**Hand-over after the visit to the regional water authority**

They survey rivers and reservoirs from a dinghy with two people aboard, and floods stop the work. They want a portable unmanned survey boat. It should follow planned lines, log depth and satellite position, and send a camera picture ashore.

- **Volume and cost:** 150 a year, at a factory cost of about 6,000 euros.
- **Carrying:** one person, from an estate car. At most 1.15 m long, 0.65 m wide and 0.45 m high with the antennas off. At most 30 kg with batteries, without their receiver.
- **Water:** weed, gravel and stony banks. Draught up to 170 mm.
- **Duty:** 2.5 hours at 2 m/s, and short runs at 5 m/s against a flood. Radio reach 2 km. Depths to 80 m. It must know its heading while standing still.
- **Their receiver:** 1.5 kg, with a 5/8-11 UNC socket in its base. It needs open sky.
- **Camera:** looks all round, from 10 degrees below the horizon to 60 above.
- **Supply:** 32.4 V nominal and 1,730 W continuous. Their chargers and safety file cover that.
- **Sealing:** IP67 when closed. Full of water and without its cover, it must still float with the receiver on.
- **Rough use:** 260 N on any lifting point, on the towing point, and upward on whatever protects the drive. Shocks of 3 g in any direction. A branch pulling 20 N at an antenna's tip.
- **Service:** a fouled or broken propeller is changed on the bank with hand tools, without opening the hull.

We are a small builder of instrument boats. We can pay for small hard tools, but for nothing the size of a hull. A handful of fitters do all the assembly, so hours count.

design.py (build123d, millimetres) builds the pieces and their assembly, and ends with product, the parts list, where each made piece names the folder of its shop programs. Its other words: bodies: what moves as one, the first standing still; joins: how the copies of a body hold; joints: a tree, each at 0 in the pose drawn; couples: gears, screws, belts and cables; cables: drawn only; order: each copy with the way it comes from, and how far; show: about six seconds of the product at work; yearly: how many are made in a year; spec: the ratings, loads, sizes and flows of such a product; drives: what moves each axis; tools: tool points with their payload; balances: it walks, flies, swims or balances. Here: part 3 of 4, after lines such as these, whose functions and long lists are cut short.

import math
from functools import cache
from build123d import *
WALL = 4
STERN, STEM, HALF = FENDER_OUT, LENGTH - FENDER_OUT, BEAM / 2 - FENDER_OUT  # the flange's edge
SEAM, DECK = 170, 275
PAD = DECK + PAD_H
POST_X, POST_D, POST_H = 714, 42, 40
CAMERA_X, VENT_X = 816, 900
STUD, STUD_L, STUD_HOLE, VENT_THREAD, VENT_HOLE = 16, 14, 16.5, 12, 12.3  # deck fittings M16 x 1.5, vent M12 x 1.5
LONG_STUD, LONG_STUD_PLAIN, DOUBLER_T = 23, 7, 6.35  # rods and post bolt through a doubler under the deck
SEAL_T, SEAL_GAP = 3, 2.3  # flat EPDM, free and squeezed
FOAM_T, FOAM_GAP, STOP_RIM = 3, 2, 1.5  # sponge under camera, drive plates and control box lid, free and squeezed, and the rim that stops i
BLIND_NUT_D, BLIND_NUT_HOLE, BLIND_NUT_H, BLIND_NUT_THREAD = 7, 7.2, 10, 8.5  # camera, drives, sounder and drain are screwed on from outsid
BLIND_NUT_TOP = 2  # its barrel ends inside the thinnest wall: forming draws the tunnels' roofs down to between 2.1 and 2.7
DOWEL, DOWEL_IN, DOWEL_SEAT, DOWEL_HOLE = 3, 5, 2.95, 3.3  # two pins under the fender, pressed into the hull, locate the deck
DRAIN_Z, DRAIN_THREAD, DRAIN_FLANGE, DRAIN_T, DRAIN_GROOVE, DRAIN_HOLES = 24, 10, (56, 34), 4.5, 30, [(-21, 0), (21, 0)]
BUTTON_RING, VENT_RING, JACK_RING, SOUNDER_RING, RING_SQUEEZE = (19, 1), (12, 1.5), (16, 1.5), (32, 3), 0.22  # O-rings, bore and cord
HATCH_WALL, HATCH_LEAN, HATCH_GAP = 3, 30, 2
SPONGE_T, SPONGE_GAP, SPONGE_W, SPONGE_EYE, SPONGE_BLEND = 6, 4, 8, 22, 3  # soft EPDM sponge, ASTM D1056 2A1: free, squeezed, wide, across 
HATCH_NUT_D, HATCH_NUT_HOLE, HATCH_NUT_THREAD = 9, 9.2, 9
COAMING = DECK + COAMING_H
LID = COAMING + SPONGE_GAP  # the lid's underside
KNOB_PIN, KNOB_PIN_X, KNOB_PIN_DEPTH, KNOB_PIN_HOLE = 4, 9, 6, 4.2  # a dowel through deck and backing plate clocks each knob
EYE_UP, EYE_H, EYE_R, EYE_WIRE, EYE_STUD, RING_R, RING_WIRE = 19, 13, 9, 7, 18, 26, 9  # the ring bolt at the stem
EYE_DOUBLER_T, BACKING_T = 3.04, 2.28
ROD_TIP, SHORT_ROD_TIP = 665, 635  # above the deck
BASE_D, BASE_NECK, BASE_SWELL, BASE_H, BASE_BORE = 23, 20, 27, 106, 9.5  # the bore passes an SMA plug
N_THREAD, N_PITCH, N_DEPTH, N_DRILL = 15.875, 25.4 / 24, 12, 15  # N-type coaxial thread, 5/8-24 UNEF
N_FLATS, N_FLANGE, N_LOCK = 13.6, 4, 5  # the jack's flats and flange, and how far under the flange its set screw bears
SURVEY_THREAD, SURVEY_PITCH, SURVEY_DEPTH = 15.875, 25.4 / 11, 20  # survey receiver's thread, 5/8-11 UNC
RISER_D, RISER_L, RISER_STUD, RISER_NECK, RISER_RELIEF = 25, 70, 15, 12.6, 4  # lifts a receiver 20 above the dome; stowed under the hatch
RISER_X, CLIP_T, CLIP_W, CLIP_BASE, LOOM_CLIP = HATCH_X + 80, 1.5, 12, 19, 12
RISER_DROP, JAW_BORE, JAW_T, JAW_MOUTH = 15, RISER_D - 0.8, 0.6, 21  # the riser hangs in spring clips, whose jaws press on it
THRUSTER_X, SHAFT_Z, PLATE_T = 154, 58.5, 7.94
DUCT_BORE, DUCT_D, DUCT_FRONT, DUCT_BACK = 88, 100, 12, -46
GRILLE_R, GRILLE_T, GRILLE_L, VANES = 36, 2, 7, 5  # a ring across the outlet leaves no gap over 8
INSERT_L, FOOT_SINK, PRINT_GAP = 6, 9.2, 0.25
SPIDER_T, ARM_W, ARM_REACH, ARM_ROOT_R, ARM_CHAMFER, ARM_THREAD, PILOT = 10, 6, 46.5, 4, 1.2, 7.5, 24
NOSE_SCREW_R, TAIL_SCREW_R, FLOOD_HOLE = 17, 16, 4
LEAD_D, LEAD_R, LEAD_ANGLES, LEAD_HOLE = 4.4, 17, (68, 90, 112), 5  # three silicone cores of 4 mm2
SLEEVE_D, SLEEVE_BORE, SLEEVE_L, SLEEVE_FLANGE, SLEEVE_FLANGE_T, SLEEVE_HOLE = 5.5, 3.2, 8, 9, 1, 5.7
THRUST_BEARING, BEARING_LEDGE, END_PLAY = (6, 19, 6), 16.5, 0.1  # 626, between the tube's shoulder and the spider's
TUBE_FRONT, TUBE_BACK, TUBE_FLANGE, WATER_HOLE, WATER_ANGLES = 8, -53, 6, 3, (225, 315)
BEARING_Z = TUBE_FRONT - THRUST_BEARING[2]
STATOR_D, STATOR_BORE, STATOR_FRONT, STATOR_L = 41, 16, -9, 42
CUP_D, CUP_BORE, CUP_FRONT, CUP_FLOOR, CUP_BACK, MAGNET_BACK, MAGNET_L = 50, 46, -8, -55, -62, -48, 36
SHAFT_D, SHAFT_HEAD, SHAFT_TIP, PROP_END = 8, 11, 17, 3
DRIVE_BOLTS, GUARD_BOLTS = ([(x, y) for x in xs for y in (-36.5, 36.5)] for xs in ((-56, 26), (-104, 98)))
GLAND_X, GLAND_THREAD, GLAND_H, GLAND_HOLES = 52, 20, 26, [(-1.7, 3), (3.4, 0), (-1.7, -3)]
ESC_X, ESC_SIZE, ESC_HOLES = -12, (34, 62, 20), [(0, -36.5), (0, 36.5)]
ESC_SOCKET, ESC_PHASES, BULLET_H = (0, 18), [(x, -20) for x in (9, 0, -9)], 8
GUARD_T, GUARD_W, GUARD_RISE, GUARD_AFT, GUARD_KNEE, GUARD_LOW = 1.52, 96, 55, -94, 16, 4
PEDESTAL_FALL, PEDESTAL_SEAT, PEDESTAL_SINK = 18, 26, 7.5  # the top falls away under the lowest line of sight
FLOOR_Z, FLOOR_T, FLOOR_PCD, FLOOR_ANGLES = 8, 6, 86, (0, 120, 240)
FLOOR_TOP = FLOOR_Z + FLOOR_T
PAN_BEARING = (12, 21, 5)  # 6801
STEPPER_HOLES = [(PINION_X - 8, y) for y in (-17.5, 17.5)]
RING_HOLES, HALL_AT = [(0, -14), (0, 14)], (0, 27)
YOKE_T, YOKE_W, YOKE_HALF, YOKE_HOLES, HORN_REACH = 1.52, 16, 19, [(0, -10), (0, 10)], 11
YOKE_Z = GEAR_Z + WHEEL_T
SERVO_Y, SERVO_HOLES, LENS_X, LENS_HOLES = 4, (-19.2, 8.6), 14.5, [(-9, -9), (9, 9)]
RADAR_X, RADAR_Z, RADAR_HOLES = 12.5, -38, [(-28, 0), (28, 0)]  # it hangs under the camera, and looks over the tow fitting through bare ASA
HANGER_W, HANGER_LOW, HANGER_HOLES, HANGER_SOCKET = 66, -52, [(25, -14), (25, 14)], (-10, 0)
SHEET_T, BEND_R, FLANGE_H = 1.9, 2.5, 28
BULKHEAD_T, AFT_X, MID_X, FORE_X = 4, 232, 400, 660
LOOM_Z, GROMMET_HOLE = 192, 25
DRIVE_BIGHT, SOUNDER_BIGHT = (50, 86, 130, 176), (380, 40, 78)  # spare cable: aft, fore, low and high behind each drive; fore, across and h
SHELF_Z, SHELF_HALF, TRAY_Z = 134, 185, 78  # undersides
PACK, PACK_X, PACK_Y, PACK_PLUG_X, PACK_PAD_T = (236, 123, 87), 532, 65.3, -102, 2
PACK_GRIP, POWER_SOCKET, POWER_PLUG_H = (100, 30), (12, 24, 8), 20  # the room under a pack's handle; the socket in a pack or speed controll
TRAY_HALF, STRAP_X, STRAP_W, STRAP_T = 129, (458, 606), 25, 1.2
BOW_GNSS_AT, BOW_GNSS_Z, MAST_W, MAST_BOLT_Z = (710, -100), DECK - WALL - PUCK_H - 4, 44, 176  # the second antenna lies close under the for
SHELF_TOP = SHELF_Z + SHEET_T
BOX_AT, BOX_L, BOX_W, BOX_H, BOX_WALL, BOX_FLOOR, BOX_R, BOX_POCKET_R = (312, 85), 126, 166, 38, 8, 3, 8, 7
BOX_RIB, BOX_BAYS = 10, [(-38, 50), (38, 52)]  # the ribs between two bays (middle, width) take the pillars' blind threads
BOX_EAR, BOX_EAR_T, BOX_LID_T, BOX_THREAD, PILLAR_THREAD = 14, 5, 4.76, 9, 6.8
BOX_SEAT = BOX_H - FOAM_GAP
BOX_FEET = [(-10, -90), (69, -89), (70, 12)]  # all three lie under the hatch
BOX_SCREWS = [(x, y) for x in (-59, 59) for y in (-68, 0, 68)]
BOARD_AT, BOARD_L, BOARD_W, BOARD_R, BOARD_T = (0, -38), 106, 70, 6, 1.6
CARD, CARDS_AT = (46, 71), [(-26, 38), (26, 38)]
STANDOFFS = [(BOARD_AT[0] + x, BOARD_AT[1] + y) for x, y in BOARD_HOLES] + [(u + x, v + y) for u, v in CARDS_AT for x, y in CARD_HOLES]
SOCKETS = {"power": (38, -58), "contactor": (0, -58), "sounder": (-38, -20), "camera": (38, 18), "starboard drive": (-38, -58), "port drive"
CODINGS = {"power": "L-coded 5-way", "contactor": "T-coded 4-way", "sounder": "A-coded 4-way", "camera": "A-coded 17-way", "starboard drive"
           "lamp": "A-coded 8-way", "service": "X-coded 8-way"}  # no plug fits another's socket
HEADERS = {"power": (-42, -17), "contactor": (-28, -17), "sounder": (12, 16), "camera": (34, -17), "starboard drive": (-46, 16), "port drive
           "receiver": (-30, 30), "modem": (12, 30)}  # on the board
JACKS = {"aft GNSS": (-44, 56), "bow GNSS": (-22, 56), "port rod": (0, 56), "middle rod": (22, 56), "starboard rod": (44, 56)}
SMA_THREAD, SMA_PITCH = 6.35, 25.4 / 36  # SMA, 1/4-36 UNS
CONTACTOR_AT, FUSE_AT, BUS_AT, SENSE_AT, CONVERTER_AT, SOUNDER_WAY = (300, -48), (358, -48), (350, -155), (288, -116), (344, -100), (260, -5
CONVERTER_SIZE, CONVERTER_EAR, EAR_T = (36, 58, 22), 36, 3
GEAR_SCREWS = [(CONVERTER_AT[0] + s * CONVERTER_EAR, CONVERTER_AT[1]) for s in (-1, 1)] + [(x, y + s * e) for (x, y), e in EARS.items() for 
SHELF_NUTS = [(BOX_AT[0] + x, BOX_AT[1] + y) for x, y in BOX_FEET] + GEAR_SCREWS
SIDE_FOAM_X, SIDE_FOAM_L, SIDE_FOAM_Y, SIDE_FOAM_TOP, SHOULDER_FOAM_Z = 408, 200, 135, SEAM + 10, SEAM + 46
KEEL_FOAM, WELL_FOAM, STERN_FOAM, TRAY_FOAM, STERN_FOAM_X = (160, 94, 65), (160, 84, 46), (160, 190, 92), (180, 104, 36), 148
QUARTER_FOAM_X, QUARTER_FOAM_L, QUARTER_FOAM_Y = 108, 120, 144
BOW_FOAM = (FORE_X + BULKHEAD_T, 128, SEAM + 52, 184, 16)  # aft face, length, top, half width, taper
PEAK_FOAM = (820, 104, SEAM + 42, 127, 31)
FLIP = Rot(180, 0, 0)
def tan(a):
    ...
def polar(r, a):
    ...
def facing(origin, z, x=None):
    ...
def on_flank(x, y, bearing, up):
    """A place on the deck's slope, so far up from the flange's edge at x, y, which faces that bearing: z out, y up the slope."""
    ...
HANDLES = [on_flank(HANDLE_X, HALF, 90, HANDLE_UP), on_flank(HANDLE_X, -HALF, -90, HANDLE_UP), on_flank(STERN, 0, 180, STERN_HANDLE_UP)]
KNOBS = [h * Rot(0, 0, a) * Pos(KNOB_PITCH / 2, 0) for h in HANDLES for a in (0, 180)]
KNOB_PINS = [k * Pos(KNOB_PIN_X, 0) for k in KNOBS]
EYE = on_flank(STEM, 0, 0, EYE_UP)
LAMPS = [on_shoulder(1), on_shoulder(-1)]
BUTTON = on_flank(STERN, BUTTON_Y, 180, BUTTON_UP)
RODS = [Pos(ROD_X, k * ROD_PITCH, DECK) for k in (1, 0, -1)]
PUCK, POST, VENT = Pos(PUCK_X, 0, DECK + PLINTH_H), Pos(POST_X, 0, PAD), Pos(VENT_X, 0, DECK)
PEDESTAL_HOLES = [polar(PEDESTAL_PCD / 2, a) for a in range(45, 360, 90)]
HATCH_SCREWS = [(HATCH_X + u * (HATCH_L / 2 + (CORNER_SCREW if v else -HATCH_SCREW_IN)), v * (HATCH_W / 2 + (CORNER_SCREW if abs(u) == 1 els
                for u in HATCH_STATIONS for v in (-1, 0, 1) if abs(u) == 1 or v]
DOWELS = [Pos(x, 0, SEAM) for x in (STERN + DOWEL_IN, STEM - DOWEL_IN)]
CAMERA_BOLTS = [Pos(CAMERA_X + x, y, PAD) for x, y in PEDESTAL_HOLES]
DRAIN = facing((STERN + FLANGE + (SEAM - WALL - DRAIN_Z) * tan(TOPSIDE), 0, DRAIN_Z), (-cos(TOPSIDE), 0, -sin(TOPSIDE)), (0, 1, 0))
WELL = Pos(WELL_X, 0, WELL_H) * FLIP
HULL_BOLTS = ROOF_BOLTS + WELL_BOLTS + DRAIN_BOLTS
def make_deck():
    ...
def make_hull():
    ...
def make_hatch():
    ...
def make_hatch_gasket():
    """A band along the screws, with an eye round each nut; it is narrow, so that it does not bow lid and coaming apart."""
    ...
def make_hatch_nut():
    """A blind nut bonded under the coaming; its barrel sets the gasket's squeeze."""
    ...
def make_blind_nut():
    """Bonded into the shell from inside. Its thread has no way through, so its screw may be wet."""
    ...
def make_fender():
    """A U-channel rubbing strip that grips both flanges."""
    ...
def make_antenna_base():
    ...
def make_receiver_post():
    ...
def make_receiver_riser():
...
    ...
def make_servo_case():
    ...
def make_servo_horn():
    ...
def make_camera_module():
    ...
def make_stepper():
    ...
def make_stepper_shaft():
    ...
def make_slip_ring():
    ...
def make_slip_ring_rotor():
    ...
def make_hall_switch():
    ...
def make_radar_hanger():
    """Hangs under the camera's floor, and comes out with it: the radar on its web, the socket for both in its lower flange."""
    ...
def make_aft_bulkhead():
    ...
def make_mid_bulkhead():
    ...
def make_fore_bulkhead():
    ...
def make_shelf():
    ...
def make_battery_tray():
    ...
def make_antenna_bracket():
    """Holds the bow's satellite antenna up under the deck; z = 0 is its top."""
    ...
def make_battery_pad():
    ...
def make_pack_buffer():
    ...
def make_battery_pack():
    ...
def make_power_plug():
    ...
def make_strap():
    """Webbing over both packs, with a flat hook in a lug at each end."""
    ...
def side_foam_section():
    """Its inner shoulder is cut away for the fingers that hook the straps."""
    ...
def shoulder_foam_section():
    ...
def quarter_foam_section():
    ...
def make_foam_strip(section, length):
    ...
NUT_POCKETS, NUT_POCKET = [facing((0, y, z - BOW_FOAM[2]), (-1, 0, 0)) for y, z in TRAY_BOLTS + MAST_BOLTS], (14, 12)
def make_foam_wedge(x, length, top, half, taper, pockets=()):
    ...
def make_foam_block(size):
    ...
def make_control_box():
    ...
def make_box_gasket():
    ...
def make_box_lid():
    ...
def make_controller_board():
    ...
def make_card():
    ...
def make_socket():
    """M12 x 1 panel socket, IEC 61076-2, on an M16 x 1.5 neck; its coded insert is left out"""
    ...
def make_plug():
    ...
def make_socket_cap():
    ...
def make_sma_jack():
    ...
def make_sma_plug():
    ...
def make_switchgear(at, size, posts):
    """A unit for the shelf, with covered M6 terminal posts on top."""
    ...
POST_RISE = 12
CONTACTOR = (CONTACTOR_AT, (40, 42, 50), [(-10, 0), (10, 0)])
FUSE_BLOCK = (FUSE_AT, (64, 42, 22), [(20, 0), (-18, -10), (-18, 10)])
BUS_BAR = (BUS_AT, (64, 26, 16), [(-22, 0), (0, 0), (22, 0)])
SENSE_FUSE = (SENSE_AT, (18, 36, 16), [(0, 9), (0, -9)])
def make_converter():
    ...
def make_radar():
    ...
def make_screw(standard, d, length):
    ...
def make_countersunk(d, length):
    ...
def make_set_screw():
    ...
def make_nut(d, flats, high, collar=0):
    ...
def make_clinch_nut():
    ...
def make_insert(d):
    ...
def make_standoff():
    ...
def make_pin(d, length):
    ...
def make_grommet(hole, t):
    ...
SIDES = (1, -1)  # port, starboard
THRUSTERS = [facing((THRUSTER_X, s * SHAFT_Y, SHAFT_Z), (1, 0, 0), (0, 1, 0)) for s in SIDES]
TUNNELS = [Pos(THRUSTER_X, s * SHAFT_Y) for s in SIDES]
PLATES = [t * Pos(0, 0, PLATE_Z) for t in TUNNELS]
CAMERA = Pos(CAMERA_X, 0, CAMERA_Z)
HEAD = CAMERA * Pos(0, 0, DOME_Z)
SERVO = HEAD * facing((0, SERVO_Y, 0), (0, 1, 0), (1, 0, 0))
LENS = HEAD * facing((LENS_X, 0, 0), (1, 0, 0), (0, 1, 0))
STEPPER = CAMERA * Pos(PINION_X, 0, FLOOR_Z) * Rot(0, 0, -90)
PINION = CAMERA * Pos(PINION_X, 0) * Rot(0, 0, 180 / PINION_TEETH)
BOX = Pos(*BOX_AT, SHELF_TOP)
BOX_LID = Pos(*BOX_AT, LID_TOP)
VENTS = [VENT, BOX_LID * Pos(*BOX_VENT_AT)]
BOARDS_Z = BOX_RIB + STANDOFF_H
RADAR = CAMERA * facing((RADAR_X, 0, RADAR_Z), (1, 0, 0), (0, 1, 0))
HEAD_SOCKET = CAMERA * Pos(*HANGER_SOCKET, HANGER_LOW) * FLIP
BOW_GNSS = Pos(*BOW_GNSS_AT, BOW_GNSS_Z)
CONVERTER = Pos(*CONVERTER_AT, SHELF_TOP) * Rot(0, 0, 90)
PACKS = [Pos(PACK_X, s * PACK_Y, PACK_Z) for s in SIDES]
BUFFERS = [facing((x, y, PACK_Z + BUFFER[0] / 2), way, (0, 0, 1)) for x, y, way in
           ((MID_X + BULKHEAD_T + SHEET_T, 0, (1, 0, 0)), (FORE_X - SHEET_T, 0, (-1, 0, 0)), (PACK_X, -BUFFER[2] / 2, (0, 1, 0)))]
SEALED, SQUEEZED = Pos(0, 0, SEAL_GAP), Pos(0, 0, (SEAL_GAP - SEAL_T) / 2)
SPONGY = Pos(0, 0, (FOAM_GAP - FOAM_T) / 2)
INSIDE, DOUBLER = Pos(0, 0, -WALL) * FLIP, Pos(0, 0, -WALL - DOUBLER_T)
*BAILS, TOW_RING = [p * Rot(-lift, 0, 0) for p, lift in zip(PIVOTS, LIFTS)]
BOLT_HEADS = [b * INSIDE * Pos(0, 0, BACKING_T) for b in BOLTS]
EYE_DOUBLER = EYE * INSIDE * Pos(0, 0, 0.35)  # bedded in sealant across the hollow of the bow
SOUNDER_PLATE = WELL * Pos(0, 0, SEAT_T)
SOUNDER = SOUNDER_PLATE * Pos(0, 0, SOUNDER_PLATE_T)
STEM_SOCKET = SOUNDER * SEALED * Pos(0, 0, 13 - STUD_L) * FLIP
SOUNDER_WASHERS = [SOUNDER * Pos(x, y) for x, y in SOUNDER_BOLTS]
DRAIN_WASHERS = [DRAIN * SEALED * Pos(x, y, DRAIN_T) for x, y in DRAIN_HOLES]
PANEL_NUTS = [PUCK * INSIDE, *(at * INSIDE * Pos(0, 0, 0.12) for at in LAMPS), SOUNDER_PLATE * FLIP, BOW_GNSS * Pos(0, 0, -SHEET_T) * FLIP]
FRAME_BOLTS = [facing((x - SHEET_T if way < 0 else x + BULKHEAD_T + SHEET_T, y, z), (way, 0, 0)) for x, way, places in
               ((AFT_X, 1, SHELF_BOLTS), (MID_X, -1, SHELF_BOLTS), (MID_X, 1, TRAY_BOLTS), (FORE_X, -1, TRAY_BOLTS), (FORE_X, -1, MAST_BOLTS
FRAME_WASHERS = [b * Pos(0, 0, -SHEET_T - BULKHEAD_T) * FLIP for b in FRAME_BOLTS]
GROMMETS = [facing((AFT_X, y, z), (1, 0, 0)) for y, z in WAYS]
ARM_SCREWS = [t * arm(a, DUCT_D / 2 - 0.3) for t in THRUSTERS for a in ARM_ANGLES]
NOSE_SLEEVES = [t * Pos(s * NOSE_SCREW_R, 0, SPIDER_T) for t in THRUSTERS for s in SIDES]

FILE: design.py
TAIL_SLEEVES = [t * Pos(s * TAIL_SCREW_R, 0, CUP_BACK) * FLIP for t in THRUSTERS for s in SIDES]
ON_SLEEVE = Pos(0, 0, SLEEVE_L + SLEEVE_FLANGE_T)
GRILLE_WASHERS = [t * at * Pos(0, 0, GRILLE_L) for t in THRUSTERS for at in GRILLE_INSERTS]
CHEEKS = [t * Pos(0, y) * Rot(90, 0, 0) for t in TUNNELS for y in (GUARD_W / 2 + GUARD_T, -GUARD_W / 2)]
TAILS = [t * Pos(0, 0, CUP_BACK - PROP_END) * FLIP for t in THRUSTERS]
DRIVE_WASHERS = [p * Pos(x, y) * FLIP for p in PLATES for x, y in DRIVE_BOLTS]
GUARD_SCREWS = [p * Pos(x, y, -GUARD_T) * FLIP for p in PLATES for x, y in GUARD_BOLTS]
SIDE_FOAMS, QUARTER_FOAMS = ([Pos(x + length / 2, 0) * Rot(0, 0, a) for a in (0, 180)] for x, length in ((SIDE_FOAM_X, SIDE_FOAM_L), (QUARTER_FOAM_X, QUARTER_FOAM_L)))
KEEL_FOAMS = [Pos(STERN_FOAM_X, 0, WALL + k * KEEL_FOAM[2]) for k in (1, 2)]
ESCS = [p * ESC for p in PLATES]
BASE_TOPS = [at * SEALED * Pos(0, 0, BASE_H) for at in RODS]
ROD_TOPS = [at * Pos(0, 0, N_FLANGE) for at in BASE_TOPS]
RISER_CLIPS = [Pos(RISER_X, y, LID) * FLIP * Rot(0, 0, 90) for y in (-22, 22)]
LOOM_CLIPS = [*(Pos(x, y, DECK) * INSIDE for x, y in ((226, 116), (226, -96), (700, 112))), *(on_flank(x, HALF, 90, 36) * INSIDE for x in (500, 585))]
HATCH_WASHERS = [Pos(x, y, LID + HATCH_WALL) for x, y in HATCH_SCREWS]
BEARING = CAMERA * Pos(0, 0, FLOOR_TOP - PAN_BEARING[2])
YOKE_OUT = YOKE_HALF + YOKE_T
PORTS = {name: BOX_LID * Pos(*at) for name, at in (SOCKETS | JACKS).items()}

if __name__ == "__main__":
    rod = make_rod()
    assembly = Compound(children=[
        Pos() * make_hull(),  # Hull-1
        Pos() * make_deck(),  # Deck-1
        *[at * Pos(0, 0, -WALL) * make_pin(DOWEL, 2 * WALL) for at in DOWELS],  # Flange pin
        *[at * Pos(0, 0, -WALL) * make_blind_nut() for at in HULL_BOLTS + CAMERA_BOLTS],  # Blind nut
        Pos() * make_fender(),  # Fender-1
        Pos() * make_hatch(),  # Hatch-1
        Pos(0, 0, COAMING) * make_hatch_gasket(),  # Hatch gasket-1
        *[Pos(x, y, COAMING - WALL) * make_hatch_nut() for x, y in HATCH_SCREWS],  # Hatch nut
        *[at * make_ring(10, 5.3, 1) for at in HATCH_WASHERS],  # Hatch washer
        *[at * Pos(0, 0, 1) * make_screw("ISO7380", 5, 10) for at in HATCH_WASHERS],  # Hatch screw
        *[at * make_riser_clip() for at in RISER_CLIPS],  # Riser clip
        facing((RISER_X, 0, LID - RISER_DROP), (0, 1, 0)) * make_receiver_riser(),  # Receiver riser-1

        *[at * SEALED * make_antenna_base() for at in RODS],  # Antenna base
        *[at * make_n_jack() for at in BASE_TOPS],  # Antenna jack
        *[at * Pos(0, 0, JACK_RING[1] * (1 - RING_SQUEEZE) / 2) * make_o_ring(*JACK_RING) for at in BASE_TOPS],  # Jack seal
        *[at * facing((0, N_FLATS / 2 + 4, -N_LOCK), (0, 1, 0)) * make_set_screw() for at in BASE_TOPS],  # Set screw
        *[at * SEALED * Pos(0, 0, -LONG_STUD) * make_coax_bung() for at in RODS],  # Coax bung
        RODS[1] * DOUBLER * make_rod_doubler(),  # Rod doubler-1
        POST * DOUBLER * make_post_doubler(),  # Post doubler-1
        *[at * DOUBLER * FLIP * make_nut(STUD, 24, 8) for at in (*RODS, POST)],  # Stud nut
        *[at * make_ferrule() for at in ROD_TOPS[::2]],  # Control antenna ferrule
        *[at * rod for at in ROD_TOPS[::2]],  # Control antenna
        ROD_TOPS[1] * make_ferrule(),  # Mobile antenna ferrule-1
        ROD_TOPS[1] * make_rod(SHORT_ROD_TIP),  # Mobile antenna-1
        *[at * SEALED * make_gnss_antenna() for at in (PUCK, BOW_GNSS)],  # GNSS antenna
        POST * SEALED * make_receiver_post(),  # Receiver post-1
        *[at * SEALED * make_lamp() for at in LAMPS],  # Lamp
        WELL * make_sounder_seat(),  # Sounder seat-1
        SOUNDER_PLATE * make_sounder_plate(),  # Sounder plate-1
        SOUNDER_PLATE * Pos(0, 0, SOUNDER_RING[1] * (1 - RING_SQUEEZE) / 2) * make_o_ring(*SOUNDER_RING),  # Sounder seal-1
        *[at * make_ring(9, 4.3, 0.8) for at in SOUNDER_WASHERS],  # Sounder washer
        *[at * Pos(0, 0, 0.8) * make_screw("ISO7380", 4, 16) for at in SOUNDER_WASHERS],  # Sounder screw
        SOUNDER * SEALED * make_transducer(),  # Transducer-1
        DRAIN * SEALED * make_drain_socket(),  # Drain socket-1
        DRAIN * SEALED * make_drain_plug(),  # Drain plug-1
        *[at * make_ring(9, 4.3, 0.8) for at in DRAIN_WASHERS],  # Drain washer
        *[at * Pos(0, 0, 0.8) * make_screw("ISO7380", 4, 16) for at in DRAIN_WASHERS],  # Drain screw

        *[at * SQUEEZED * make_stud_seal() for at in (*RODS, *LAMPS, DRAIN)],  # Stud seal
        *[at * SQUEEZED * make_wide_seal() for at in (PUCK, POST, SOUNDER)],  # Wide seal
        *[at * make_nut(STUD, 19, 2.8) for at in PANEL_NUTS],  # Panel nut
        *[at * make_vent() for at in VENTS],  # Vent
        *[at * Pos(0, 0, VENT_RING[1] * (1 - RING_SQUEEZE) / 2) * make_o_ring(*VENT_RING) for at in VENTS],  # Vent seal
        VENT * INSIDE * make_nut(VENT_THREAD, 15, 2.8),  # Vent nut-1
        BUTTON * make_button(),  # Power button-1
        BUTTON * Pos(0, 0, BUTTON_RING[1] * (1 - RING_SQUEEZE) / 2) * make_o_ring(*BUTTON_RING),  # Button seal-1
        BUTTON * INSIDE * make_nut(19, 22, 3),  # Button nut-1

        *[at * make_bail() for at in BAILS],  # Bail
        *[at * make_grip() for at in BAILS],  # Grip
        *[at * make_handle_knob() for at in KNOBS],  # Handle knob
        *[at * Pos(0, 0, -KNOB_PIN_DEPTH) * make_pin(KNOB_PIN, 2 * KNOB_PIN_DEPTH) for at in KNOB_PINS],  # Knob pin
        *[at * INSIDE * make_backing_plate() for at in HANDLES],  # Backing plate
        *[at * make_screw("ISO7380", 6, 16) for at in BOLT_HEADS],  # Handle screw
        EYE * make_bow_eye(),  # Bow eye-1
        TOW_RING * make_tow_ring(),  # Tow ring-1
        EYE_DOUBLER * make_eye_doubler(),  # Eye doubler-1
        EYE_DOUBLER * Pos(0, 0, EYE_DOUBLER_T) * make_nut(8, 13, 6.8, 2.4),  # Bow nut-1

        *[t * make_spider() for t in THRUSTERS],  # Spider
        *[t * make_bearing_tube() for t in THRUSTERS],  # Bearing tube
        *[t * Pos(x, y, SPIDER_T) * make_screw("ISO4762", 4, 16) for t in THRUSTERS for x, y in MOTOR_HOLES],  # Motor screw
        *[t * Pos(0, 0, TUBE_BACK) * FLIP * make_bush() for t in THRUSTERS],  # Bush
        *[t * Pos(0, 0, BEARING_Z) * make_ring(THRUST_BEARING[1], 12.8, THRUST_BEARING[2]) for t in THRUSTERS],  # Shaft bearing outer ring
        *[t * Pos(0, 0, BEARING_Z) * make_ring(12.4, THRUST_BEARING[0], THRUST_BEARING[2]) for t in THRUSTERS],  # Shaft bearing inner ring
        *[t * Pos(0, 0, STATOR_FRONT) * make_stator() for t in THRUSTERS],  # Stator
        *[t * Pos(0, 0, MAGNET_BACK) * make_magnet_ring() for t in THRUSTERS],  # Magnet ring
        *[t * make_rotor_cup() for t in THRUSTERS],  # Rotor cup
        *[t * make_shaft() for t in THRUSTERS],  # Shaft
        *[t * Pos(0, 0, TUBE_FRONT) * make_nut(6, 10, 5.2, 1.8) for t in THRUSTERS],  # Shaft nut
        THRUSTERS[0] * make_port_propeller(),  # Port propeller-1
        THRUSTERS[1] * make_starboard_propeller(),  # Starboard propeller-1
        *[at * make_tail_cone() for at in TAILS],  # Tail cone
        *[at * make_cone_sleeve() for at in NOSE_SLEEVES + TAIL_SLEEVES],  # Cone sleeve
        *[at * ON_SLEEVE * make_screw("ISO4762", 3, 16) for at in TAIL_SLEEVES],  # Tail screw
        *[t * Pos(*at, -TUBE_FLANGE) * make_ring(LEAD_HOLE - 0.05, LEAD_D + 0.05, TUBE_FLANGE + SPIDER_T) for t in THRUSTERS for at in LEAD_HOLES],  # Lead sleeve
        *[t * Pos(0, 0, SPIDER_T) * make_nose_cone() for t in THRUSTERS],  # Nose cone
        *[at * ON_SLEEVE * make_screw("ISO4762", 3, 16) for at in NOSE_SLEEVES],  # Nose screw
        *[t * make_duct() for t in THRUSTERS],  # Duct
        *[at * make_countersunk(3, 10) for at in ARM_SCREWS],  # Arm screw
        *[t * at * make_insert(4) for t in THRUSTERS for at in DUCT_INSERTS],  # Duct insert
        *[t * at * make_insert(3) for t in THRUSTERS for at in GRILLE_INSERTS],  # Grille insert
        *[t * Pos(0, 0, DUCT_BACK - GRILLE_L) * make_outlet_grille() for t in THRUSTERS],  # Outlet grille
        *[at * make_ring(7, 3.2, 0.5) for at in GRILLE_WASHERS],  # Grille washer
        *[at * Pos(0, 0, 0.5) * make_screw("ISO7380", 3, 12) for at in GRILLE_WASHERS],  # Grille screw
        *[p * Pos(0, 0, PLATE_T) * make_drive_seat() for p in PLATES],  # Drive seat
        *[p * make_drive_plate() for p in PLATES],  # Drive plate
        *[p * Pos(0, 0, PLATE_T - FOAM_GAP) * make_drive_gasket() for p in PLATES],  # Drive gasket
        *[p * Pos(x, y, PLATE_T - FOOT_SINK / 2 + 4.48) * make_countersunk(4, 14) for p in PLATES for x, y in FOOT_BOLTS],  # Foot screw
        *[at * make_ring(9, 4.3, 0.8) for at in DRIVE_WASHERS],  # Drive washer
        *[at * Pos(0, 0, 0.8) * make_screw("ISO7380", 4, 20) for at in DRIVE_WASHERS],  # Drive screw
        *[t * make_weed_guard() for t in TUNNELS],  # Weed guard
        *[at * make_guard_cheek() for at in CHEEKS],  # Guard cheek
        *[at * make_screw("ISO7380", 4, 20) for at in GUARD_SCREWS],  # Guard screw
        *[p * Pos(GLAND_X, 0, PLATE_T) * make_gland() for p in PLATES],  # Gland
        *[at * make_speed_controller() for at in ESCS],  # Speed controller
        *[at * Pos(x, y, 2) * make_screw("ISO7380", 3, 6) for at in ESCS for x, y in ESC_HOLES],  # Controller screw
        *[at * Pos(x, y, ESC_SIZE[2] - BULLET_H) * make_pin(4.01, 2 * BULLET_H) for at in ESCS for x, y in ESC_PHASES],  # Phase plug
        *[at * Pos(*ESC_SOCKET, ESC_SIZE[2]) * Rot(0, 0, 90) * make_power_plug() for at in ESCS],  # Drive plug

        Pos(CAMERA_X, 0, PAD) * SPONGY * make_camera_gasket(),  # Camera gasket-1
        CAMERA * make_pedestal(),  # Pedestal-1
        CAMERA * make_dome(),  # Dome-1
        *[CAMERA * Pos(x, y, PEDESTAL_SEAT) * make_screw("ISO4762", 4, 35) for x, y in PEDESTAL_HOLES],  # Pedestal screw
        CAMERA * make_camera_floor(),  # Camera floor-1
        *[CAMERA * Pos(x, y, FLOOR_Z) * FLIP * make_screw("ISO7380", 3, 12) for x, y in FLOOR_HOLES],  # Floor screw
        BEARING * make_ring(PAN_BEARING[1], 15.3, PAN_BEARING[2]),  # Pan bearing outer ring-1
        BEARING * make_ring(14.9, PAN_BEARING[0], PAN_BEARING[2]),  # Pan bearing inner ring-1
        CAMERA * make_pan_wheel(),  # Pan wheel-1
        PINION * make_pan_pinion(),  # Pan pinion-1
        STEPPER * make_stepper(),  # Pan stepper-1
        PINION * Pos(0, 0, FLOOR_Z) * make_stepper_shaft(),  # Pan stepper shaft-1
        *[CAMERA * Pos(x, y, FLOOR_Z - 0.8) * FLIP * make_screw("ISO7380", 3, 6) for x, y in STEPPER_HOLES],  # Stepper screw
        CAMERA * Pos(0, 0, FLOOR_Z) * make_slip_ring(),  # Slip ring-1
        CAMERA * Pos(0, 0, FLOOR_Z) * make_slip_ring_rotor(),  # Slip ring rotor-1
        *[CAMERA * Pos(x, y, FLOOR_Z - 2) * FLIP * make_screw("ISO7380", 3, 6) for x, y in RING_HOLES],  # Slip ring screw
        CAMERA * Pos(*HALL_AT, FLOOR_Z) * make_hall_switch(),  # Home switch-1
        CAMERA * Pos(*HALL_AT, FLOOR_Z) * FLIP * make_nut(5, 8, 2.5),  # Home switch nut-1
        CAMERA * facing((0, YOKE_OUT, YOKE_Z + 6), (0, 1, 0)) * make_pin(4, 2),  # Home magnet-1
        CAMERA * Pos(0, 0, YOKE_Z) * make_yoke(),  # Yoke-1
        *[CAMERA * Pos(x, y, YOKE_Z + YOKE_T) * make_screw("ISO7380", 2.5, 5) for x, y in YOKE_HOLES],  # Yoke screw
        HEAD * make_cradle(),  # Cradle-1
        HEAD * facing((0, 5.5 - YOKE_HALF, 0), (0, -1, 0)) * make_pin(3, 8),  # Tilt pin-1
        SERVO * make_servo_case(),  # Tilt servo-1
        SERVO * make_servo_horn(),  # Tilt servo horn-1
        *[SERVO * Pos(x, 0, 2.5) * make_screw("TAPPING", 2.2, 9.5) for x in SERVO_HOLES],  # Servo screw
        SERVO * Pos(0, 0, YOKE_OUT - SERVO_Y) * make_screw("ISO7045", 2, 6),  # Spline screw-1
        SERVO * Pos(0, HORN_REACH, YOKE_OUT - SERVO_Y) * make_screw("TAPPING", 2.2, 4.5),  # Horn screw-1
        LENS * make_camera_module(),  # Camera module-1
        *[LENS * Pos(x, y, 1.6) * make_screw("TAPPING", 2.2, 6.5) for x, y in LENS_HOLES],  # Module screw
        CAMERA * make_radar_hanger(),  # Radar hanger-1
        *[CAMERA * Pos(x, y, FLOOR_Z - SHEET_T) * FLIP * make_screw("ISO7380", 3, 8) for x, y in HANGER_HOLES],  # Hanger screw
        RADAR * make_radar(),  # Radar-1
        *[RADAR * Pos(x, y, -SHEET_T) * FLIP * make_screw("ISO7380", 4, 8) for x, y in RADAR_HOLES],  # Radar screw
        HEAD_SOCKET * Pos(0, 0, -SHEET_T) * FLIP * make_nut(STUD, 19, 2.8),  # Socket nut-1

        Pos(AFT_X, 0) * make_aft_bulkhead(),  # Aft bulkhead-1
        Pos(MID_X, 0) * make_mid_bulkhead(),  # Mid bulkhead-1
        Pos(FORE_X, 0) * make_fore_bulkhead(),  # Fore bulkhead-1
        Pos(0, 0, SHELF_Z) * make_shelf(),  # Shelf-1
        Pos(0, 0, TRAY_Z) * make_battery_tray(),  # Battery tray-1
        Pos(0, BOW_GNSS_AT[1], BOW_GNSS_Z) * make_antenna_bracket(),  # Antenna bracket-1
        *[at * make_screw("ISO7380", 5, 16) for at in FRAME_BOLTS],  # Frame screw
        *[at * make_ring(10, 5.3, 1) for at in FRAME_WASHERS],  # Frame washer
        *[at * Pos(0, 0, 1) * make_nut(5, 8, 4.7, 1.5) for at in FRAME_WASHERS],  # Frame nut
        *[at * make_grommet(GROMMET_HOLE, BULKHEAD_T) for at in GROMMETS],  # Loom grommet
        *[at * make_clip(LOOM_CLIP, 2.5) for at in LOOM_CLIPS],  # Loom clip
        Pos(*SOUNDER_WAY, SHELF_Z) * make_grommet(GROMMET_HOLE, SHEET_T),  # Shelf grommet-1
        *[Pos(x, y, SHELF_Z) * FLIP * make_clinch_nut() for x, y in SHELF_NUTS],  # Shelf nut
        *[at * make_foam_strip(side_foam_section(), SIDE_FOAM_L) for at in SIDE_FOAMS],  # Side foam
        *[at * make_foam_strip(shoulder_foam_section(), SIDE_FOAM_L) for at in SIDE_FOAMS],  # Shoulder foam
        *[at * make_foam_strip(quarter_foam_section(), QUARTER_FOAM_L) for at in QUARTER_FOAMS],  # Quarter foam
        Pos(BOW_FOAM[0], 0, BOW_FOAM[2]) * make_foam_wedge(*BOW_FOAM, NUT_POCKETS),  # Bow foam-1
        Pos(PEAK_FOAM[0], 0, PEAK_FOAM[2]) * make_foam_wedge(*PEAK_FOAM),  # Peak foam-1
        *[at * make_foam_block(KEEL_FOAM) for at in KEEL_FOAMS],  # Keel foam
        Pos(AFT_X + BULKHEAD_T + WELL_FOAM[0] / 2, 0, SHELF_Z - 5) * make_foam_block(WELL_FOAM),  # Well foam-1
        KEEL_FOAMS[1] * Pos(0, 0, STERN_FOAM[2]) * make_foam_block(STERN_FOAM),  # Stern foam-1
        Pos(SIDE_FOAM_X + TRAY_FOAM[0] / 2, 0, TRAY_Z) * make_foam_block(TRAY_FOAM),  # Tray foam-1
        Pos(PACK_X, 0, TRAY_Z + SHEET_T) * make_battery_pad(),  # Battery pad-1
        *[at * make_pack_buffer() for at in BUFFERS],  # Pack buffer
        *[at * make_battery_pack() for at in PACKS],  # Battery pack
        *[at * Pos(PACK_PLUG_X, 0, PACK[2]) * make_power_plug() for at in PACKS],  # Battery plug
        *[Pos(x, 0, TRAY_Z) * make_strap() for x in STRAP_X],  # Strap
        Pos(*CONTACTOR_AT, SHELF_TOP) * make_switchgear(*CONTACTOR),  # Contactor-1
        Pos(*FUSE_AT, SHELF_TOP) * make_switchgear(*FUSE_BLOCK),  # Fuse block-1
        Pos(*BUS_AT, SHELF_TOP) * make_switchgear(*BUS_BAR),  # Bus bar-1
        Pos(*SENSE_AT, SHELF_TOP) * make_switchgear(*SENSE_FUSE),  # Sense fuse-1
        *[Pos(x, y, SHELF_TOP + EAR_T) * make_screw("ISO7380", 4, 8) for x, y in GEAR_SCREWS],  # Switchgear screw
        CONVERTER * make_converter(),  # Converter-1

        BOX * make_control_box(),  # Control box-1
        *[BOX * Pos(x, y, BOX_EAR_T) * make_screw("ISO7380", 4, 10) for x, y in BOX_FEET],  # Box screw
        *[BOX * Pos(x, y, BOX_RIB) * make_standoff() for x, y in STANDOFFS],  # Standoff
        BOX * Pos(*BOARD_AT, BOARDS_Z) * make_controller_board(),  # Controller board-1
        BOX * Pos(*CARDS_AT[0], BOARDS_Z) * make_card(),  # RTK receiver-1
        BOX * Pos(*CARDS_AT[1], BOARDS_Z) * make_card(),  # Radio modem-1
        *[BOX * Pos(x, y, BOARDS_Z + BOARD_T) * make_screw("ISO7380", 3, 5) for x, y in STANDOFFS],  # Board screw
        BOX * Pos(0, 0, BOX_SEAT) * SPONGY * make_box_gasket(),  # Box gasket-1
        BOX * Pos(0, 0, BOX_H) * make_box_lid(),  # Box lid-1
        *[BOX_LID * Pos(x, y) * make_screw("ISO7380", 3, 12) for x, y in BOX_SCREWS],  # Lid screw
        PORTS["power"] * make_socket(),  # Power socket-1
        PORTS["power"] * make_plug(),  # Power plug-1
        PORTS["contactor"] * make_socket(),  # Contactor socket-1
        PORTS["contactor"] * make_plug(),  # Contactor plug-1
        PORTS["sounder"] * make_socket(),  # Sounder socket-1
        *[at * make_plug() for at in (PORTS["sounder"], STEM_SOCKET)],  # Sounder plug
        PORTS["starboard drive"] * make_socket(),  # Starboard drive socket-1
        PORTS["starboard drive"] * make_plug(),  # Starboard drive plug-1
        PORTS["port drive"] * make_socket(),  # Port drive socket-1
        PORTS["port drive"] * make_plug(),  # Port drive plug-1
        PORTS["lamp"] * make_socket(),  # Lamp socket-1
        PORTS["lamp"] * make_plug(),  # Lamp plug-1
        *[at * make_socket() for at in (PORTS["camera"], HEAD_SOCKET)],  # Camera socket
        *[at * make_plug() for at in (PORTS["camera"], HEAD_SOCKET)],  # Camera plug
        PORTS["service"] * make_socket(),  # Service socket-1
        PORTS["service"] * make_socket_cap(),  # Service cap-1
        *[PORTS[name] * make_sma_jack() for name in JACKS],  # Coax jack
        *[PORTS[name] * make_sma_plug() for name in JACKS],  # Coax plug
    ])


# ======== Pieces


def made(folder, material, finish, **more):
    return {"folder": folder, "material": material, "finish": finish, **more}


def unit(name, material, finish, grams, *threads):
    return {"bought": name, "material": material, "finish": finish, "grams": grams, **({"threads": list(threads)} if threads else {})}


def thread(male, d, pitch, z0, z1, x=0, y=0):
    return {"male": male, "d": d, "pitch": pitch, "from": [x, y, z0], "to": [x, y, z1]}


ORANGE, BLACK, WHITE, RUBBER, STEEL = "#ff8a00 plastic", "black plastic", "white plastic", "black rubber", "stainless steel"
ALLOY, SHEET, EPDM = "aluminium 6061-T6", "aluminium 5052-H32", "rubber EPDM"
ON_STUD, TURNED_STUD = thread(True, STUD, 1.5, -SEAL_GAP, -STUD_L), thread(True, STUD, 1.5, -LONG_STUD_PLAIN, -LONG_STUD)
CONTROL_ROD, MOBILE_ROD = "glass-fibre omni antenna 2.4 GHz, 8 dBi, N plug", "glass-fibre omni antenna 4G, 5 dBi, N plug"
RING_BOLT, SEALED_BEARING = "ring bolt M8 with a welded 9 x 43 ring", "sealed ball bearing 6801-2RS, 12 x 21 x 5"
MOTOR = "frameless outer-rotor brushless motor 32 V 850 W, overload 30 % for a minute, stator 41 x 36, 12 slots, 14 poles, potted for flooded running"
SHAFT_BEARING = "sealed ball bearing 626-2RS, 6 x 19 x 6, clearance C3, marine stainless rings, ceramic balls, waterproof grease"
STEPPER_UNIT, SERVO_UNIT = "geared stepper motor 28BYJ-48, 5 V 0.2 A, 1:64, 0.034 N m", "micro servo MG90S, 5 V 0.8 A, metal gears, 0.18 N m"
DRAIN_UNIT = "transom drain for a 16.5 hole, oval flange for two screws, with its screw plug and O-ring, nylon"
SLIP_RING, PUSH_BUTTON = "capsule slip ring 12.4 mm, 8 ways, 2 A", "sealed power push button 19 mm, latching, 5 A 48 V, IP67"

PIECES = {
    "Hull": made("hull", "ASA", ORANGE),
    "Deck": made("deck", "ASA", ORANGE),
    "Hatch": made("hatch", "ASA", ORANGE),
    "Hatch gasket": made("hatch_gasket", "foam", RUBBER),  # black foam is closed-cell EPDM sponge
    "Hatch nut": made("hatch_nut", "brass C360", "brass", threads=[thread(False, 5, 0.8, WALL + SPONGE_GAP, WALL + SPONGE_GAP - HATCH_NUT_THREAD)]),
    "Antenna base": made("antenna_base", ALLOY, "black anodised", threads=[TURNED_STUD, thread(False, N_THREAD, N_PITCH, BASE_H, BASE_H - N_DEPTH)]),
    "Receiver post": made("receiver_post", ALLOY, "black anodised", threads=[TURNED_STUD, thread(False, SURVEY_THREAD, SURVEY_PITCH, POST_H, POST_H - SURVEY_DEPTH)]),
    "Receiver riser": made("receiver_riser", ALLOY, "black anodised", threads=[thread(True, SURVEY_THREAD, SURVEY_PITCH, s * (RISER_L / 2 + RISER_RELIEF), s * (RISER_L / 2 + RISER_STUD)) for s in SIDES]),
    "Blind nut": made("blind_nut", "stainless steel 316", STEEL, threads=[thread(False, 4, 0.7, BLIND_NUT_TOP, BLIND_NUT_TOP - BLIND_NUT_THREAD)]),
    "Rod doubler": made("rod_doubler", SHEET, "aluminium"),
    "Post doubler": made("post_doubler", SHEET, "aluminium"),
    "Eye doubler": made("eye_doubler", SHEET, "aluminium"),
    "Stud seal": made("stud_seal", EPDM, RUBBER),
    "Wide seal": made("wide_seal", EPDM, RUBBER),
    "Bail": made("bail", "stainless steel 316", "black paint"),
    "Handle knob": made("handle_knob", ALLOY, "black anodised"),
    "Backing plate": made("backing_plate", SHEET, "aluminium"),
    "Spider": made("spider", ALLOY, "black anodised"),
    "Bearing tube": made("bearing_tube", ALLOY, "black anodised"),
    "Rotor cup": made("rotor_cup", "stainless steel 430", STEEL),
    "Shaft": made("shaft", "stainless steel 316", STEEL),
    "Port propeller": made("port_propeller", "PA6-GF30", BLACK),
    "Starboard propeller": made("starboard_propeller", "PA6-GF30", BLACK),
    "Tail cone": made("tail_cone", "resin", BLACK),
    "Nose cone": made("nose_cone", "resin", BLACK),
    "Cone sleeve": made("cone_sleeve", "stainless steel 316", STEEL),
    "Duct": made("duct", "ASA", BLACK),
    "Outlet grille": made("outlet_grille", "ASA", BLACK),
    "Weed guard": made("weed_guard", "stainless steel 316", STEEL),
    "Guard cheek": made("guard_cheek", "stainless steel 316", STEEL),
    "Sounder seat": made("sounder_seat", "ASA", ORANGE),
    "Sounder plate": made("sounder_plate", SHEET, "black anodised"),
    "Drive seat": made("drive_seat", "ASA", ORANGE),
    "Drive plate": made("drive_plate", SHEET, "black anodised"),
    "Drive gasket": made("drive_gasket", "foam", RUBBER),
    "Camera gasket": made("camera_gasket", "foam", RUBBER),
    "Pedestal": made("pedestal", "PVC", WHITE),
    "Dome": made("dome", "PC", "#232a3c plastic"),
    "Camera floor": made("camera_floor", ALLOY, "aluminium"),
    "Pan wheel": made("pan_wheel", ALLOY, "aluminium"),
    "Pan pinion": made("pan_pinion", "acetal (POM)", WHITE),
    "Yoke": made("yoke", SHEET, "aluminium"),
    "Cradle": made("cradle", "resin", BLACK),
    "Aft bulkhead": made("aft_bulkhead", "ASA", "grey plastic"),
    "Mid bulkhead": made("mid_bulkhead", "ASA", "grey plastic"),
    "Fore bulkhead": made("fore_bulkhead", "ASA", "grey plastic"),
    "Shelf": made("shelf", SHEET, "aluminium"),
    "Battery tray": made("battery_tray", SHEET, "aluminium"),
    "Radar hanger": made("radar_hanger", SHEET, "aluminium"),
    "Antenna bracket": made("antenna_bracket", SHEET, "aluminium"),
    "Side foam": made("side_foam", "foam", WHITE),  # the flotation is polyethylene foam of 30 kg/m3, 0.6 kg in all, its bevels cut with a hot wire
    "Shoulder foam": made("shoulder_foam", "foam", WHITE),
    "Bow foam": made("bow_foam", "foam", WHITE),
    "Peak foam": made("peak_foam", "foam", WHITE),
    "Quarter foam": made("quarter_foam", "foam", WHITE),
    "Keel foam": made("keel_foam", "foam", WHITE),
    "Well foam": made("well_foam", "foam", WHITE),
    "Stern foam": made("stern_foam", "foam", WHITE),
    "Tray foam": made("tray_foam", "foam", WHITE),
    "Battery pad": made("battery_pad", EPDM, RUBBER),
    "Pack buffer": made("pack_buffer", "foam", RUBBER),
    "Control box": made("control_box", ALLOY, "aluminium"),
    "Box gasket": made("box_gasket", "foam", RUBBER),
    "Box lid": made("box_lid", SHEET, "aluminium"),
    "Controller board": made("controller_board", "FR4", "green plastic"),

    "Fender": unit("EPDM U-channel rubbing strip 20 x 17 for an 8 mm edge, 2.6 m", EPDM, RUBBER, 720),
    "Grip": unit("EPDM grip sleeve 12.7 x 19, 260 long", EPDM, RUBBER, 48),
    "Antenna jack": unit("N bulkhead jack 50 ohm, 5/8-24, front mount, with pigtail", "brass", "nickel", 34, thread(True, N_THREAD, N_PITCH, -10, 0), thread(True, N_THREAD, N_PITCH, N_FLANGE, N_FLANGE + 11)),
    "Riser clip": unit("self-adhesive spring clip for a 25 mm tube", "stainless spring steel 301", STEEL, 6) | {"flexible": True},
    "Loom clip": unit("self-adhesive open cable clip for a 12 mm bundle", "PA6", BLACK, 1.5) | {"flexible": True},
    "Control antenna": unit(CONTROL_ROD, "glass fibre", "#7f8e9c plastic", 190),
    "Control antenna ferrule": unit(CONTROL_ROD, "brass", "chrome", 55, thread(False, N_THREAD, N_PITCH, 0, 11)),
    "Mobile antenna": unit(MOBILE_ROD, "glass fibre", "#7f8e9c plastic", 180),
    "Mobile antenna ferrule": unit(MOBILE_ROD, "brass", "chrome", 55, thread(False, N_THREAD, N_PITCH, 0, 11)),
    "GNSS antenna": unit("multi-band GNSS antenna, 70 mm puck on an M16 stud, IP67", "ASA", WHITE, 130, ON_STUD),
    "Lamp": unit("LED navigation lamp 12 V 1 W on an M16 stud, IP67", "PC", "#ead9c4 plastic", 22, ON_STUD),
    "Transducer": unit("digital echo-sounder transducer 200 kHz, 12 V 2 W, RS-485, on an M16 stem with an M12 socket", "polyurethane", BLACK, 260, ON_STUD, thread(False, 12, 1, -STUD_L, 8 - STUD_L)),
    "Drain socket": unit(DRAIN_UNIT, "PA6", BLACK, 12, thread(False, DRAIN_THREAD, 1.5, DRAIN_T, -STUD_L)),
    "Drain plug": unit(DRAIN_UNIT, "PA6", BLACK, 3, thread(True, DRAIN_THREAD, 1.5, DRAIN_T, 1 - STUD_L)),
    "Coax bung": unit("split rubber sealing grommet for a 9.5 mm bore and a 3 mm cable", EPDM, RUBBER, 0.8),
    "Vent": unit("membrane vent M12 x 1.5, IP68", "PA6", BLACK, 4, thread(True, VENT_THREAD, 1.5, 0, -10)),
    "Power button": unit(PUSH_BUTTON, "stainless steel 304", STEEL, 25, thread(True, 19, 1, 0, -16)),
    "Button nut": unit("panel nut M19 x 1, hexagon 22", "brass", "nickel", 4, thread(False, 19, 1, 0, 3)),
    "Panel nut": unit("thin panel nut M16x1.5, hexagon 19, 2.8 thick, brass", "brass", "nickel", 3.1, thread(False, STUD, 1.5, 0, 2.8)),
    "Vent nut": unit("thin panel nut M12x1.5, hexagon 15, 2.8 thick, brass", "brass", "nickel", 2.2, thread(False, VENT_THREAD, 1.5, 0, 2.8)),
    "Bow eye": unit(RING_BOLT, "stainless steel 316", "black paint", 28, thread(True, 8, 1.25, 0, -EYE_STUD)),
    "Tow ring": unit(RING_BOLT, "stainless steel 316", "black paint", 82),
    "Bush": unit("flanged plain bush 8 x 10 x 10, flange 15, with three water grooves, PEEK compound", "PEEK", "grey plastic", 0.5),
    "Shaft bearing outer ring": unit(SHAFT_BEARING, "stainless steel 420", STEEL, 5.5),

    "Shaft bearing inner ring": unit(SHAFT_BEARING, "stainless steel 420", STEEL, 2.5),
    "Stator": unit(MOTOR, "copper", "#24502f plastic", 295),
    "Magnet ring": unit(MOTOR, "NdFeB", "nickel", 70),
    "Lead sleeve": unit("thin-wall silicone sleeve 4.5 x 5, 16 long", "silicone", RUBBER, 0.1),
    "Phase plug": unit("sleeved bullet plug 4 mm, 60 A", "brass", "gold", 1.5),
    "Drive plug": unit("keyed plug with two 60 A poles and two signal pins", "brass contacts in nylon", "yellow plastic", 22),
    "Gland": unit("nylon cable gland M20 x 1.5 for a tapped hole, with a seal for three cables of 4 to 5 mm, IP68", "PA6", BLACK, 12, thread(True, GLAND_THREAD, 1.5, 0, -8)),
    "Speed controller": unit("potted brushless speed controller 20 to 50 V, 50 A, reversing, in an aluminium case", "aluminium", "blue anodised", 105),
    "Pan bearing outer ring": unit(SEALED_BEARING, "stainless steel 420", STEEL, 4),
    "Pan bearing inner ring": unit(SEALED_BEARING, "stainless steel 420", STEEL, 2),
    "Pan stepper": unit(STEPPER_UNIT, "zinc steel", "zinc steel", 39),
    "Pan stepper shaft": unit(STEPPER_UNIT, "steel", "steel", 2),
    "Slip ring": unit(SLIP_RING, "ABS", BLACK, 8),
    "Slip ring rotor": unit(SLIP_RING, "ABS", BLACK, 1),
    "Home switch": unit("Hall proximity switch M5 x 0.5, 5 V", "stainless steel 304", STEEL, 4, thread(True, 5, 0.5, -6, 19)),
    "Tilt servo": unit(SERVO_UNIT, "PA6", BLACK, 12.7),
    "Tilt servo horn": unit(SERVO_UNIT, "acetal (POM)", WHITE, 1.1, thread(False, 2, 0.4, 15, 9.8)),
    "Camera module": unit("1080p board camera 22 x 22 with an M12 lens, 5 V 1 W", "FR4", BLACK, 11),
    "Loom grommet": unit("rubber grommet for a 25 mm hole, 25 x 19, 4 mm panel", EPDM, RUBBER, 3),
    "Shelf grommet": unit("rubber grommet for a 25 mm hole, 25 x 19, 2.3 mm panel", EPDM, RUBBER, 2.5),
    "Battery pack": unit("lithium-ion pack 32.4 V 23 Ah, 60 A, for use in parallel, with protection board, thermistor and carrying handle", "lithium-ion cells", "dark grey plastic", 4500),
    "Battery plug": unit("keyed two-pole battery plug 60 A", "brass contacts in nylon", "yellow plastic", 22),
    "Strap": unit("cam-buckle strap, 25 mm webbing, with two flat hooks", "fabric", "black fabric", 60),
    "Contactor": unit("sealed DC contactor 48 V 100 A, coil 12 V 3 W", "PA6", BLACK, 210),
    "Fuse block": unit("covered fuse block for up to 58 V DC, with an 80 A main fuse and a 5 A branch fuse", "tinned copper under a nylon cover", "red plastic", 130),
    "Sense fuse": unit("covered fuse holder for up to 58 V DC, two M6 posts, with a 1 A fuse", "tinned copper under a nylon cover", "red plastic", 28),
    "Bus bar": unit("covered bus bar 100 A, three M6 posts", "brass under a nylon cover", BLACK, 85),
    "Converter": unit("potted DC-DC converter 18 to 60 V in, 12 V 5 A out", "aluminium", "aluminium", 95),
    "Radar": unit("77 GHz obstacle radar 12 V 2.5 W, CAN", "PBT", BLACK, 110, *(thread(False, 4, 0.7, 0, 8, *at) for at in RADAR_HOLES)),
    "RTK receiver": unit("dual-antenna RTK receiver card 46 x 71 with inertial unit, 5 V 2 W", "FR4", "green plastic", 25),
    "Radio modem": unit("2.4 GHz and 4G data and video modem card 46 x 71, 5 V 5 W", "FR4", "blue plastic", 30),
    "Standoff": unit("brass board pillar M3, 6 high, with a 6 mm stud", "brass", "brass", 1.4, thread(True, 3, 0.5, -0.75, -6), thread(False, 3, 0.5, 6, 1.5)),
    **{f"{name.capitalize()} socket": unit(f"M12 panel socket, {coding}, with leads of 500, IP67, on an M16 x 1.5 neck", "brass", "nickel", 18, thread(True, STUD, 1.5, 0, -8), thread(False, 12, 1, 13, 5))
       for name, coding in CODINGS.items()},
    **{f"{name.capitalize()} plug": unit(f"M12 cable plug, {coding}, IP67", "brass, overmoulded", BLACK, 16, thread(True, 12, 1, 5, 13)) for name, coding in CODINGS.items() if name != "service"},
    "Service cap": unit("M12 sealing cap, IP67", "PA6", BLACK, 2.5, thread(True, 12, 1, 5, 13)),
    "Coax jack": unit("SMA bulkhead jack 50 ohm with pigtail", "brass", "gold", 4, thread(True, SMA_THREAD, SMA_PITCH, 0, -7), thread(True, SMA_THREAD, SMA_PITCH, 2, 9)),
    "Coax plug": unit("SMA cable plug 50 ohm", "brass", "gold", 3, thread(False, SMA_THREAD, SMA_PITCH, 3, 9)),
}
PIECES["Socket nut"] = PIECES["Panel nut"]
STANDARD = {
    "ISO7380 M2.5x5": ["Yoke screw"], "ISO7380 M3x5": ["Board screw"], "ISO7380 M3x6": ["Controller screw", "Stepper screw", "Slip ring screw"], "ISO7380 M3x12": ["Floor screw", "Lid screw", "Grille screw"],
    "ISO7380 M3x8": ["Hanger screw"], "ISO7380 M4x8": ["Switchgear screw", "Radar screw"], "ISO7380 M4x10": ["Box screw"], "ISO7380 M4x16": ["Sounder screw", "Drain screw"], "ISO7380 M4x20": ["Guard screw", "Drive screw"],
    "ISO4762 M4x35": ["Pedestal screw"], "ISO7380 M5x10": ["Hatch screw"], "ISO7380 M5x16": ["Frame screw"], "ISO7380 M6x16": ["Handle screw"],
    "ISO4762 M3x16": ["Tail screw", "Nose screw"], "ISO4762 M4x16": ["Motor screw"], "ISO10642 M4x14": ["Foot screw"], "ISO10642 M3x10": ["Arm screw"], "ISO4026 M3x4": ["Set screw"], "ISO7045 M2x6": ["Spline screw"],
    "TAPPING 2.2x4.5": ["Horn screw"], "TAPPING 2.2x6.5": ["Module screw"], "TAPPING 2.2x9.5": ["Servo screw"],
    "ISO4035 M5x0.5": ["Home switch nut"], "ISO4035 M16x1.5": ["Stud nut"], "ISO7040 M5": ["Frame nut"], "ISO7040 M6": ["Shaft nut"], "ISO7040 M8": ["Bow nut"], "CLINCH M4": ["Shelf nut"], "INSERT M4x6": ["Duct insert"], "INSERT M3x6": ["Grille insert"],
    "ISO7089 M3": ["Grille washer"], "ISO7089 M4": ["Drive washer", "Sounder washer", "Drain washer"], "ISO7089 M5": ["Frame washer"], "NYLON M5": ["Hatch washer"],
    "ORING 12x1.5": ["Vent seal"], "ORING 16x1.5": ["Jack seal"], "ORING 19x1": ["Button seal"], "ORING 32x3": ["Sounder seal"],
    "ISO2338 3x8": ["Tilt pin", "Flange pin"], "ISO2338 4x12": ["Knob pin"], "MAGNET 4x2": ["Home magnet"],
}
A4 = {"material": "stainless steel 316", "finish": STEEL}
PIECES |= {name: {"bought": size, **(A4 if size.startswith(("ISO", "TAPPING")) else {})} for size, users in STANDARD.items() for name in users}


# ======== Cables


def point(place, x=0, y=0, z=0):
    return tuple((place * Pos(x, y, z)).position)


def lead(d, colour, *corners, bodies=("boat", "boat")):
    """A cable along straight runs, each corner bent at four diameters or as widely as its runs allow."""
    p = [Vector(*c) for c in corners]
    ways = [(b - a).normalized() for a, b in zip(p, p[1:])]
    asks = [0, *(4 * d * tan(a.get_angle(b) / 2) for a, b in zip(ways, ways[1:])), 0]
    fits = [min(1, (b - a).length / max(u + v, 1e-6)) for a, b, u, v in zip(p, p[1:], asks, asks[1:])]
    cuts = [0, *(ask * min(u, v) for ask, u, v in zip(asks[1:], fits, fits[1:])), 0]
    marks = []
    for a, b, way, u, v in zip(p, p[1:], ways, cuts, cuts[1:]):
        marks += [(a + way * u, way), (b - way * v, way)][(b - a).length - u - v < 0.5 and u > 0:]
    return {"d": d, "finish": colour + " rubber", "through": [[bodies[k >= len(marks) - 2], list(at), list(way)] for k, (at, way) in enumerate(marks)]}


def rise(at, z, dx=0, dy=0):
    """Straight up from a terminal to the height z."""
    return [(at[0] + dx, at[1] + dy, at[2]), (at[0] + dx, at[1] + dy, z)]


def drop(at, z, dx=0, dy=0):
    return rise(at, z, dx, dy)[::-1]


def lane(at, angle, x0, x1, r=3.5):
    """A straight run along x through a grommet or clip, at its own place round the bore."""
    u, v = polar(r, angle)
    return [(x, at[1] + u, at[2] + v) for x in (x0, x1)]


def slack(start, end, z):
    """A lead inside the control box: it runs to the outboard wall and back, so that the lid can be laid beside the box."""
    x0, x1, far = start[0], end[0], BOX_AT[1] + BOX_W / 2 - BOX_WALL - 4
    back = x1 if abs(x1 - x0) >= 14 else x0 + math.copysign(14, BOX_AT[0] - x0)
    return [*rise(start, z), (x0, far, z), (back, far, z), *drop(end, z)]


def posts(at, size, places):
    return [(at[0] + x, at[1] + y, SHELF_TOP + size[2] + POST_RISE) for x, y in places]


PLUG_END = {name: point(at, z=42 if name in SOCKETS else 21) for name, at in PORTS.items()}
PACK_END = [point(at, PACK_PLUG_X, 0, PACK[2] + 20) for at in PACKS]
ESC_END = [point(at, *ESC_SOCKET, ESC_SIZE[2] + POWER_PLUG_H) for at in ESCS]
(SWITCHED, UNSWITCHED), (FUSE_IN, FUSE_BRANCH, FUSE_MAIN), BUS = posts(*CONTACTOR), posts(*FUSE_BLOCK), posts(*BUS_BAR)
SENSE_IN, SENSE_OUT = posts(*SENSE_FUSE)
CONVERTER_END = point(CONVERTER, z=CONVERTER_SIZE[2])
BUTTON_END = [[point(BUTTON, x, 0, z) for z in (-37, -55)] for x in (4.75, -4.75)]
COAX_CLIP, BUTTON_CLIP, BOW_CLIP, SIDE_CLIP, _ = (point(at, z=in_clip(LOOM_CLIP)) for at in LOOM_CLIPS)
AFT_IN, AFT_OUT, BOARD_TOP = AFT_X + 24, AFT_X - 30, SHELF_TOP + BOARDS_Z + BOARD_T
HEADER_END = {name: point(BOX * Pos(*BOARD_AT), *at, BOARDS_Z + BOARD_T) for name, at in HEADERS.items()}


def to_bow(angle):
    """Along the port flank and under the foredeck, through their clips."""
    return [*lane(SIDE_CLIP, angle, SIDE_FOAM_X - 20, FORE_X - 34, 3), *lane(BOW_CLIP, angle, BOW_CLIP[0] - 22, BOW_CLIP[0] + 26, 3)]


def to_drive(k, angle, x, dy):
    """From x through the grommet, then down and up behind the drive: this bight lets the drive come out 250, and be unplugged outside the hull."""
    (aft, fore, low, high), y = DRIVE_BIGHT, ESC_END[k][1] + dy
    return [*lane(point(GROMMETS[k]), angle, x, AFT_X - 12), (AFT_OUT, y, LOOM_Z), (aft, y, LOOM_Z), (aft, y, low), (fore, y, low), (fore, y, high), *drop(ESC_END[k], high, dy=dy)]


def to_sounder():
    """Down through the shelf and round under the foam: this bight lets the transducer come out 150, and be unplugged outside the hull."""
    fore, across, z = SOUNDER_BIGHT
    return [(*SOUNDER_WAY, z), (SOUNDER_WAY[0], across, z), (fore, across, z), (fore, 0, z), *drop(point(STEM_SOCKET, z=42), z)]
